Subject: Disposable 25 mm syringe filter, 0.22 µm

Hello,

We supply biology labs that clear and sterilise buffers and protein-containing media by hand, one syringe at a time. We need a single-use 25 mm, 0.22 µm syringe filter of our own: 5 million a year, sold cheaply and thrown away after one use. Nothing may pass round the membrane.

It locks on to 10 to 50 mL syringes with ISO 80369-7 Luer lock tips (6% cone, 3.925 to 3.990 mm at the tip; collar thread 8.0 mm, crests 7.0 mm, two starts, 2.5 mm pitch). Gloved fingers twist it on with about 100 N·mm, and it must then hold a 35 N pull. The outlet must take needles and tubing adapters made for a Luer slip tip to the same standard.

Users push hard when a sample clogs. Please design for 3 bar in use, and no burst under 9 bar. At 0.7 bar we want at least 65 mL of water a minute. Samples are precious, so no more than 0.12 mL may stay behind below the membrane.

It has to fit our blister: at most 33 mm across and 27 mm high. Keep it under 3.5 g, because we pay for plastic by the tonne. It works from 4 to 50 °C, gets wiped outside with 70% ethanol, and some lots are gamma-sterilised at 25 kGy.

We are a clean-room plastics moulder. We allow no glue or solvent in that room, and have nobody to assemble filters by hand.

Regards,
Purchasing, laboratory disposables

**Design reasoning**

**What the thumb can do to it**

The smallest syringe in the brief sets the pressure. A 10 mL barrel has a bore of about 14.5 mm, or 165 mm², so 3 bar takes 50 N on the plunger. A determined user reaches that on a clogged filter.

The burst case sizes the housing. At 9 bar, over the 25.4 mm bore that the joint will enclose, 0.9 MPa × 507 mm² = 456 N pushes the housing apart. The 35 N pull and the 100 N·mm twist are small beside it, and matter mainly at the hub and the grip.

**Membrane and open area**

The samples are watery and carry protein. Nylon wets well but binds more protein, and untreated PTFE needs wetting with alcohol first. I choose hydrophilic PES, bought as punched discs 25 mm across and 0.12 mm thick.

I expect such a membrane to pass 20 to 24 mL/min per cm² at 0.7 bar. The 65 mL/min target then needs up to 3.3 cm². A border of about 1.5 mm for sealing leaves 22 mm open, which is 3.8 cm² and about 75 to 90 mL/min if the support masks none of it.

**Holding up a film 0.12 mm thick**

The membrane cannot span far at 3 bar. Radial ribs alone are the obvious support. To keep gaps of 0.85 mm at the 11 mm edge, with ribs 0.3 mm wide, takes 60 of them (2π × 11 / 1.15), and these merge into a solid disc at 2.9 mm radius.

Concentric rings keep the same gap everywhere. Eight round grooves, 0.85 mm wide and 0.25 mm deep at 1.15 mm pitch, leave rings 0.3 mm wide, level with the sealing land. Six radial drains, 0.6 mm wide and 0.4 mm deep, cross them to the bore. The longest free span is the diagonal of a crossing, √(0.85² + 0.6²) = 1.04 mm. A 0.4 mm bridge carries the membrane over the bore.

Deeper channels would drain more easily, but they hold sample. Grooves hold about 50 µL, drains 8 µL and bore 37 µL, so 95 µL in all. At 80 mL/min each drain runs at about 1.1 m/s, a velocity head of only 0.006 bar.

**Sealing the border twice**

Pinching the border between the halves is the simplest seal, but the housing domes under pressure. I estimate that the pinching bead lifts up to 0.026 mm at 3 bar. With a pinch of 0.04 mm, a third of the membrane, it could let go at about 4.5 bar.

So the main seal is a heat seal. A ridge 0.5 mm wide and 0.1 mm high, on a 22.6 mm circle, melts into the pores. The bead, on a 23.8 mm circle, pinches outside it as a second seal.

**Closing the housing without glue**

A screwed housing needs a gasket and a thread, and somebody or something to tighten it. Ultrasonic welding needs neither. A flat face weld suits polypropylene badly, as the melt freezes while it spreads in the open gap and can leave leaks.

A shear weld keeps the melt enclosed. The inlet half carries a solid plug about 26 mm across, which is 0.3 mm a side too large for the outlet half's 25.4 mm wall. It melts its way down until 1.1 mm of wall is welded. The weld area is π × 25.4 × 1.1 = 88 mm², so 456 N gives 5 MPa of shear. Bending loads it harder, by my estimate to about 24 MPa, which is still to be tested.

About 24 mm³ of plastic melts. Two traps, one under the weld and one over it, take about 26 mm³. The lower lies outside both membrane seals, so its melt cannot reach the sample; it pots the membrane's cut edge.

The flange then lands on a ledge 2.0 mm above the membrane's land. The bead hangs 1.92 mm below the flange's underside, which leaves 0.08 mm for the membrane. The stop thus sets the pinch, as long as the welder drives the flange home.

**Walls: between bursting and 3.5 g**

As a clamped plate 22 mm across, the inlet panel sees 0.75 p a²/t² at its edge. At 1.5 mm thick this is 36 MPa at 9 bar, over polypropylene's yield of about 30. At 2.1 mm it is 19 MPa, but from the chamber's corner to the foot of the shoulder only about 1.6 mm would be left, where the same sum gives 32 MPa. The panel is therefore 2.4 mm thick at the shoulder and 2.7 mm at the hub. With a flange 0.9 mm thick, about 1.9 mm is left at that corner, which gives 23 MPa. The sum takes the rim as rigid, which overstates the stress at the edge.

A floor 1.9 mm thick at its foot would keep 1.71 mm under the outermost groove, where the same sum gives 28 MPa, and 1.56 mm where the six drains cross it, with about 33 MPa, which is past yield. So the floor is 2.2 mm thick at its foot and 2.8 mm at the spout. That leaves 2.01 mm and 20 MPa under the groove, and 1.86 mm and about 24 MPa at the crossings. The last 0.3 mm of both walls costs about 0.3 g (π/4 × 2.7² × 0.06 cm × 0.9 g/cm³); 0.5 mm would cost about 0.5 g and use up the mass limit.

**Luer faces and grip**

The inlet bore is 4.29 mm at the mouth with a 6% taper. A 3.96 mm syringe tip wedges (4.29 − 3.96) / 0.06 = 5.5 mm in, and the bore runs on to 9.1 mm, so the tip never bottoms.

The hub, 6.7 mm across, clears the collar's crests. Two lugs, 7.78 mm across, overlap those crests by 0.39 mm a side. Each is 3.3 mm wide and about 0.86 mm thick where it meets the hub, so 35 N gives about 6 MPa of shear.

The spout is 3.96 mm at the tip, with about 9.1 mm of clean cone between its rounded ends. The fingers hold a plain rim, 30 mm across and 4 mm high. The 100 N·mm twist needs 3.3 N of friction at each of two fingers, or about 11 N of pinch at a friction of 0.3, so the rim needs no knurl.

**Two moulded halves**

Both halves are medical polypropylene. Acrylic is stiffer, but ethanol can craze it where a wedged Luer cone stretches it. Gamma rays embrittle ordinary polypropylene, so the grade must be a stabilised one.

At 5 million a year, both are injection moulded in many-cavity tools. The outlet half draws straight, with drafted walls and rounded grooves. The inlet half needs two slides, because the lugs are undercut. In each half, the faces that set the pinch lie in one steel: land and ledge in one, bead and flange underside in the other. The inlet half's gate sits on a flat, 0.25 mm deep, on the flange's edge, so that its stub clears the rim.

**Assembly by machine**

1. The outlet half goes into a nest, spout down, and is blown clean.
2. A vacuum head lays the disc in its seat, with 0.2 mm of play a side, and a ring die heat-seals the border.
3. The inlet half drops between eight guide ribs, which centre its plug to within 0.1 mm.
4. A ring horn presses on the flange, which ends 0.5 mm proud of the rim so that the horn touches nothing else. The anvil bears on a flat foot under the weld.
5. Every filter is leak-tested with air. Samples from each lot are tested for bubble point, flow and burst.

**Check against the brief**

- Size: met. 30 mm across (limit 33), and 10.4 + 13.9 = 24.3 mm high (limit 27).
- Mass: met, at about 3.3 g (3.7 cm³ as modelled × 0.9 g/cm³), under 3.5 g.
- Left below the membrane: met, at 95 µL of the 120 allowed.
- Syringe and outlet fit: met on sizes. At 0.75 mm depth the bore is 4.245 mm; at 0.75 mm from its tip the spout is 4.005 mm. Tips of 3.925 to 3.990 mm wedge 6.1 to 5.0 mm into the 9.1 mm bore, and the spout's 3.96 mm lies in that range.
- 35 N pull: low shear in the lugs; to be tested.
- 100 N·mm twist: a light grip is enough by the sum above; the hub's stretch as the cones wedge is to be tested.
- Flow of 65 mL/min: 75 to 90 for the whole open area, but the support touches over a fifth of it. If only the other 2.9 cm² pass water, 58 to 70 are left, so the disc is ordered at no less than 23 mL/min per cm² (23 × 2.9 = 67), which may cost more; to be tested.
- Nothing round the membrane, 0.22 µm: to be tested by bubble point and, for sterilising, by bacterial retention.
- 3 bar in use: at most about 8 MPa in the panel and floor by the sums above; to be tested, also at 4 °C, where polypropylene turns brittle, and at 50 °C.
- No burst under 9 bar: to be tested. By the sums above the panel's edge and the floor under the outermost groove are at 24 MPa or less, under the yield of about 30. The roots of the hub and spout come near it, and the notches at the weld's ends and the seat's corner probably pass it locally. At 50 °C, 9 bar may leave the housing domed. The panel, floor, weld, roots and notches must therefore be calculated at that heat before tools are cut, and thickened or rounded more where they fail, with only 0.2 g to spare.
- Ethanol and 25 kGy: polypropylene withstands ethanol, but the model names only a medical grade. A gamma-stabilised one must still be specified; to be tested.
- No glue or hand assembly: met.
- Cheap: two mouldings and one disc, but not costed.

Three weaknesses stay open. Above about 4.5 bar the heat seal holds alone, so its strength and the tolerances on the 0.04 mm pinch have yet to be worked out. Pulling the plunger back lifts the membrane off its support and may tear it, though sixteen ribs under the inlet panel, 0.3 mm above the membrane, limit the lift. There is no relief valve, so a 1 mL syringe, outside the brief, can reach 6 bar with 10 N, and 30 bar with a thumb's 50 N, which can burst the filter in the user's face. The pack must warn against pulling back and against syringes under 10 mL. I still have to ask the buyer whether a warning is enough; if not, the ribs must sit closer to the membrane and the housing needs a relief valve.

design.py (build123d, millimetres) builds the pieces and their assembly, and ends with product, the parts list, where each made piece names the folder of its shop programs. Its other words: bodies: what moves as one, the first standing still; joins: how the copies of a body hold; order: each copy with the way it comes from, and how far; stands: false if it is held, hung or bolted down; yearly: how many are made in a year; spec: the ratings, loads, sizes and flows of such a product.

FILE: design.py
"""Syringe filter, 25 mm, 0.22 µm: a PES membrane, heat-sealed and pinched between two welded PP halves.

In every piece z is the axis, and z = 0 is the plane that the membrane lies on.
"""

from math import radians, tan

from build123d import *


DRAFT = tan(radians(1))
LUER_TAPER = 0.06  # ISO 80369-7, on the diameter
EDGE_R = 0.2
CORNER_R = 0.4
ROOT_R = 0.15  # at the ribs and in the joint
WORKING_BAR = 3
BURST_BAR = 3 * WORKING_BAR  # the housing's walls of 2 to 3 mm are sized for this

# Membrane: centred in its seat, heat-sealed to a ridge on the land, and pinched outside that by a bead
MEMBRANE_D = 25
MEMBRANE_T = 0.12
SEAT_D = MEMBRANE_D + 0.4
OPEN_D = 22  # 3.8 cm2, of which the support leaves 2.9 clear, for at least 67 ml of water a minute at 0.7 bar
SEAL_D = 22.6
SEAL_W = 0.5
SEAL_H = 0.1  # melts into the membrane's pores
BEAD_D = 23.8
BEAD_W = 0.6
BEAD_H = 0.15
PINCH = 0.04  # a third of the membrane, set by the stop; at 3 bar the bead lifts by less

# Rim: the inlet half's solid plug is shear-welded into the seat's wall, until its flange lands on the stop
RIM_D = 30
RIM_H = 4
RIM_TOP = 2.4  # over the membrane
SEAM_D = 27.6
SEAM_CHAMFER = 0.2
FLANGE_D = SEAM_D - 0.2
FLANGE_T = 0.9  # also thickens the panel's edge
FLANGE_PROUD = 0.5  # keeps the welding horn off the rim
GATE_FLAT = 0.25  # on the flange's edge: room for the gate's stub
SHEAR = 0.3  # interference on each side, which melts
PLUG_Z = 0.5  # under it, the lower flash trap takes the melt, which pots the membrane's edge
WELD_L = 1.1
RAMP_H = 0.2  # where the melt starts
TRAP_D = 26.8  # the upper flash trap; the ledge round it is the stop
GUIDES = 8  # ribs in that trap, which centre the plug
GUIDE_W = 0.6
GUIDE_PLAY = 0.05
LEAD_IN = 0.1

# Panel of the inlet half, which thickens toward the hub, and the ribs under it
PANEL_T = 2.4  # at the shoulder
PANEL_T_HUB = 2.7
PANEL_STEP = 0.6
PANEL_SLOPE = tan(radians(4))
SHOULDER_W = 0.8
SHOULDER_R = 1.5
RIBS = 8  # long ones, and as many short ones between them
RIB_W = 0.5
RIB_ANGLE = 12  # from a lug to the next long rib
LONG_RIB_R = 2.6
SHORT_RIB_R = 5.3
RIB_GAP = 0.3  # over the membrane

# Inlet: female Luer lock, ISO 80369-7
HUB_D = 6.7
HUB_H = 8  # above the rim
HUB_ROOT_R = 0.8
MOUTH_D = 4.29
LUG_SPAN = 7.78
LUG_W = 3.3
LUG_CREST = 0.5
LUG_LEAD_IN = 0.15
LUG_FLANK = tan(radians(25))
LUG_ANGLE = 27

# Floor of the outlet half: it thickens toward the spout; its grooves, drains and bore hold under 100 µl
FLOOR_T = 2.2  # at the foot
FLOOR_T_SPOUT = 2.8
FOOT_D = 27  # flat ring under the weld, for the welder's anvil
FOOT_W = 2
GROOVES = 8
GROOVE_PITCH = 1.15
GROOVE_W = 0.85
GROOVE_DEPTH = 0.25
DRAINS = 6
DRAIN_W = 0.6
DRAIN_DEPTH = 0.4
BRIDGE_W = 0.4  # carries the membrane over the bore
BRIDGE_H = 0.7

# Outlet: male Luer slip, ISO 80369-7
TIP_D = 3.96
CONE_L = 9.5
NECK_D = 5.2
NECK_L = 1.6
NECK_ROOT_R = 1.4
BORE_D = 2.1  # at the tip

FLANGE_TOP = RIM_TOP + FLANGE_PROUD
STOP_Z = FLANGE_TOP - FLANGE_T
WELD_TOP = PLUG_Z + WELD_L
HUB_TOP = RIM_TOP + HUB_H
SHOULDER_Z = FLANGE_TOP + PANEL_STEP
HUB_ROOT_Z = SHOULDER_Z + ((OPEN_D - HUB_D) / 2 - SHOULDER_W) * PANEL_SLOPE
THROAT_Z = HUB_ROOT_Z - PANEL_T_HUB
TIP_Z = -FLOOR_T_SPOUT - NECK_L - CONE_L


def corners(sketch, *points):
    """The corners of a profile that lie at these points."""
    return [sketch.vertices().sort_by_distance(point)[0] for point in points]


def seat_wall(z, beyond=0):
    """The point at this height on the seat's drafted wall, or so far beyond it."""
    return SEAT_D / 2 + z * DRAFT + beyond, z


def make_inlet_half():
    bead_z = MEMBRANE_T - PINCH
    rib_z = MEMBRANE_T + RIB_GAP
    crest_z = HUB_TOP - EDGE_R - LUG_LEAD_IN
    lug_rise = (LUG_SPAN - HUB_D) / 2 + EDGE_R
    mouth, brim, root = (MOUTH_D / 2, HUB_TOP), (HUB_D / 2, HUB_TOP), (HUB_D / 2, HUB_ROOT_Z)
    shoulder, foot = (OPEN_D / 2 - SHOULDER_W, SHOULDER_Z), (OPEN_D / 2, FLANGE_TOP)
    cove, bead = (OPEN_D / 2 - CORNER_R, SHOULDER_Z - PANEL_T), ((BEAD_D + BEAD_W) / 2, bead_z)
    trap = ((BEAD_D + BEAD_W) / 2 + PLUG_Z * DRAFT, PLUG_Z)
    plug_tip, plug_root = seat_wall(PLUG_Z, SHEAR), seat_wall(STOP_Z, SHEAR)
    with BuildPart() as inlet:
        # Two lugs: a ring with a thread's flank, cut to their width
        with BuildSketch(Plane.XZ):
            Polygon(
                (LUG_SPAN / 2, crest_z - LUG_CREST), (LUG_SPAN / 2, crest_z),
                (LUG_SPAN / 2 - lug_rise, crest_z + LUG_LEAD_IN),
                (LUG_SPAN / 2 - lug_rise, crest_z - LUG_CREST - lug_rise * LUG_FLANK),
                align=None,
            )
        revolve(axis=Axis.Z)
        with Locations((0, 0, HUB_TOP)):
            Box(RIM_D, LUG_W, HUB_H, mode=Mode.INTERSECT)

        # Hub, panel, plug and flange
        with BuildSketch(Plane.XZ) as section:
            Polygon(
                mouth, ((MOUTH_D - LUER_TAPER * (HUB_TOP - THROAT_Z)) / 2, THROAT_Z),  # Luer cone
                cove, (OPEN_D / 2, bead_z + BEAD_H),  # chamber
                ((BEAD_D - BEAD_W) / 2, bead_z), bead,  # bevel and bead
                trap, plug_tip, plug_root,  # lower flash trap and plug
                (FLANGE_D / 2 - FLANGE_T * DRAFT, STOP_Z),  # lands on the stop
                (FLANGE_D / 2, FLANGE_TOP), foot,  # face for the welding horn
                shoulder, root, brim,
                align=None,
            )
            chamfer(corners(section, plug_tip), LEAD_IN)
            fillet(corners(section, bead, plug_root), ROOT_R)
            fillet(corners(section, mouth, brim, trap), EDGE_R)
            fillet(corners(section, cove), CORNER_R)
            fillet(corners(section, root), HUB_ROOT_R)
            fillet(corners(section, shoulder), SHOULDER_R)
        revolve(axis=Axis.Z)

        # Ribs in the chamber, long and short in turn
        with BuildSketch(Plane.XY.offset(rib_z)):
            for start, angle in (LONG_RIB_R, RIB_ANGLE), (SHORT_RIB_R, RIB_ANGLE + 180 / RIBS):
                with PolarLocations((start + BEAD_D / 2) / 2, RIBS, angle):
                    SlotOverall(BEAD_D / 2 - start, RIB_W)
        extrude(amount=STOP_Z - rib_z, taper=-1)
        fillet(inlet.edges(Select.NEW), ROOT_R)

        # Flat for the gate, clear of the weld
        split(bisect_by=Plane((0, GATE_FLAT - FLANGE_D / 2, FLANGE_TOP), z_dir=(0, 1, DRAFT)))
    return inlet.part


def make_outlet_half():
    neck_z = -FLOOR_T_SPOUT - NECK_L
    throat_r = BORE_D / 2 + (TIP_Z + BRIDGE_H) * DRAFT
    groove_r = GROOVE_W**2 / (8 * GROOVE_DEPTH) + GROOVE_DEPTH / 2
    tip, cone_end, root = (TIP_D / 2, TIP_Z), ((TIP_D + LUER_TAPER * CONE_L) / 2, neck_z), (NECK_D / 2, -FLOOR_T_SPOUT)
    heel, lip = (RIM_D / 2 - RIM_H * DRAFT, RIM_TOP - RIM_H), (RIM_D / 2, RIM_TOP)
    seam, trap = (SEAM_D / 2, RIM_TOP), (TRAP_D / 2 - (STOP_Z - WELD_TOP) * DRAFT, WELD_TOP)
    guide_r, _ = seat_wall(STOP_Z, SHEAR + GUIDE_PLAY)
    with BuildPart() as outlet:
        # Spout, floor and skirt
        with BuildSketch(Plane.XZ) as section:
            Polygon(
                (BORE_D / 2, TIP_Z), tip, cone_end,  # Luer cone
                (NECK_D / 2 - NECK_L * DRAFT, neck_z), root,  # neck
                (FOOT_D / 2 - FOOT_W, -FLOOR_T), (FOOT_D / 2, -FLOOR_T), heel, lip,  # foot and rim
                seam, (SEAM_D / 2 - (RIM_TOP - STOP_Z) * DRAFT, STOP_Z), (TRAP_D / 2, STOP_Z),  # stop
                trap, seat_wall(WELD_TOP, SHEAR), seat_wall(WELD_TOP - RAMP_H),  # upper flash trap and ramp
                seat_wall(0), (throat_r + BRIDGE_H * DRAFT, 0), (throat_r, -BRIDGE_H),  # seat and land
                align=None,
            )
            chamfer(corners(section, seam), SEAM_CHAMFER)
            fillet(corners(section, seat_wall(0), trap), ROOT_R)
            fillet(corners(section, tip, cone_end), EDGE_R)
            fillet(corners(section, heel, lip), CORNER_R)
            fillet(corners(section, root), NECK_ROOT_R)
            with BuildLine():  # ridge for the heat seal
                ridge = ThreePointArc(((SEAL_D + SEAL_W) / 2, 0), (SEAL_D / 2, SEAL_H), ((SEAL_D - SEAL_W) / 2, 0))
                Line(ridge @ 1, ridge @ 0)
            make_face()
        revolve(axis=Axis.Z)

        # Round grooves; the rings between them carry the membrane, level with the land
        with BuildSketch(Plane.XZ):
            with Locations([((OPEN_D - GROOVE_W) / 2 - k * GROOVE_PITCH, groove_r - GROOVE_DEPTH) for k in range(GROOVES)]):
                Circle(groove_r)
        revolve(axis=Axis.Z, mode=Mode.SUBTRACT)

        # Drains across the rings to the bore
        with BuildPart(mode=Mode.SUBTRACT) as drains:
            with BuildSketch():
                SlotOverall(OPEN_D - EDGE_R, DRAIN_W)
            extrude(amount=-DRAIN_DEPTH, taper=5)
            fillet(drains.edges().group_by(Axis.Z)[0], EDGE_R)
            with PolarLocations(0, DRAINS // 2, angular_range=180):
                add(drains.part, mode=Mode.REPLACE)

        # Bridge across the bore, between the drains
        with BuildSketch():
            Rectangle(BRIDGE_W, BORE_D)
        extrude(amount=-BRIDGE_H, taper=-3)

        # Guide ribs, each with a lead-in
        with BuildPart() as guides:
            with BuildSketch(Plane.XY.offset(STOP_Z)):
                with PolarLocations(guide_r, GUIDES):
                    Rectangle(SEAM_D / 2 - guide_r, GUIDE_W, align=(Align.MIN, Align.CENTER))
            extrude(amount=WELD_TOP - STOP_Z, taper=-1)
            chamfer(guides.edges().group_by(Axis.Z)[-1], LEAD_IN)
    return outlet.part


def make_membrane():
    with BuildPart() as membrane:
        with BuildSketch():
            Circle(MEMBRANE_D / 2)
        extrude(amount=MEMBRANE_T)
    return membrane.part


LIFT = -TIP_Z
RIM_GRIP = [RIM_D / 2, 0, LIFT]

product = {
    "name": "Syringe filter 25 mm, PES 0.22 µm",
    "yearly": 5_000_000,
    "pieces": {
        "Outlet half": {"folder": "outlet_half", "material": "PP medical", "finish": "clear"},
        "Membrane": {"bought": "PES filter membrane disc 25 mm, 0.22 µm, hydrophilic, at least 23 ml/min of water per cm2 at 0.7 bar", "material": "PES", "finish": "white plastic", "grams": 0.02},
        "Inlet half": {"folder": "inlet_half", "material": "PP medical", "finish": "clear"},
    },
    "bodies": {"filter": ["Outlet half-1", "Membrane-1", "Inlet half-1"]},
    "joins": [
        ["Membrane-1", "Outlet half-1", "weld"],
        # Ultrasonic, sealed for good, as the filter is used once; both halves are drawn as moulded, overlapping by what melts
        ["Inlet half-1", "Outlet half-1", "weld"],
    ],
    "order": [
        {"put": ["Outlet half-1"]},
        {"put": ["Membrane-1"], "from": [0, 0, 1], "travel": 10},
        {"put": ["Inlet half-1"], "from": [0, 0, 1], "travel": 10},
    ],
    "stands": False,
    "spec": {
        "size": [RIM_D, RIM_D, LIFT + HUB_TOP],
        "grams": 3.3,
        "mates": [["Inlet half-1", "luer female lock"], ["Outlet half-1", "luer male"], ["Outlet half-1", "filter 25"]],
        "wetted": ["Inlet half-1", "Membrane-1", "Outlet half-1"],
        "meets": ["water", "ethanol"],
        "range_c": [4, 50],
        "bar": WORKING_BAR,
        "loads": [  # the least burst pressure
            {"in": "Inlet half-1", "bar": BURST_BAR},
            {"in": "Outlet half-1", "bar": BURST_BAR},
        ],
        "flows": [{"of": "water", "bar": WORKING_BAR, "in": [0, 0, LIFT + HUB_TOP - 1], "out": [0, 0, 1]}],
        "acts": [
            {"act": "lift", "mate": "blister", "from": 0, "to": 30, "grip": "Outlet half-1", "at": RIM_GRIP,
             "by": ["weight"], "curve": [[0, 0.03], [30, 0.03]], "source": "worked"},
            {"act": "luer lock on", "mate": "luer lock syringe", "from": 0, "to": 180, "grip": "Outlet half-1", "at": RIM_GRIP,
             "hold": "syringe barrel", "by": ["lugs in the syringe's collar", "cones wedging"],
             "curve": [[0, 2], [150, 5], [165, 50], [180, 100]], "source": "peak: usual Luer test torque; shape estimated"},
            {"act": "luer slip on", "mate": "needle hub", "from": 0, "to": 5.5, "grip": "Outlet half-1", "at": RIM_GRIP,
             "hold": "needle hub", "by": ["cones wedging"],
             "curve": [[0, 0], [5.2, 0.5], [5.5, 27]], "source": "peak: usual Luer test force; shape estimated"},
            # The thumb moves the syringe's own plunger; the filter stays locked to the barrel and is not touched
            {"act": "syringe plunger", "mate": "10 ml syringe", "from": 0, "to": 66, "grip": "syringe plunger",
             "hold": "syringe barrel", "by": ["back pressure", "piston friction"],
             "curve": [[0, 0], [1, 6], [4, 14], [60, 20], [66, 30]], "source": "worked for 0.7 bar in a 14.5 bore; friction, clogging and air purge estimated"},
            {"act": "luer slip off", "mate": "needle hub", "from": 5.5, "to": 0, "grip": "Outlet half-1", "at": RIM_GRIP,
             "hold": "needle hub", "by": ["friction in the cones"],
             "curve": [[5.5, 25], [5.2, 0.5], [0, 0]], "source": "peak: the pull that a Luer slip must hold; shape estimated"},
            {"act": "luer lock off", "mate": "luer lock syringe", "from": 180, "to": 0, "grip": "Outlet half-1", "at": RIM_GRIP,
             "hold": "syringe barrel", "by": ["friction in the cones and under the lugs"],
             "curve": [[180, 70], [165, 35], [150, 4], [0, 2]], "source": "estimated from the torque that puts it on"},
        ],
    },
}

if __name__ == "__main__":
    place = Location((0, 0, LIFT), (0, 0, LUG_ANGLE))
    assembly = Compound(children=[
        place * make_outlet_half(),  # Outlet half-1
        place * make_membrane(),  # Membrane-1
        place * Rot(0, 0, 180) * make_inlet_half(),  # Inlet half-1
    ])
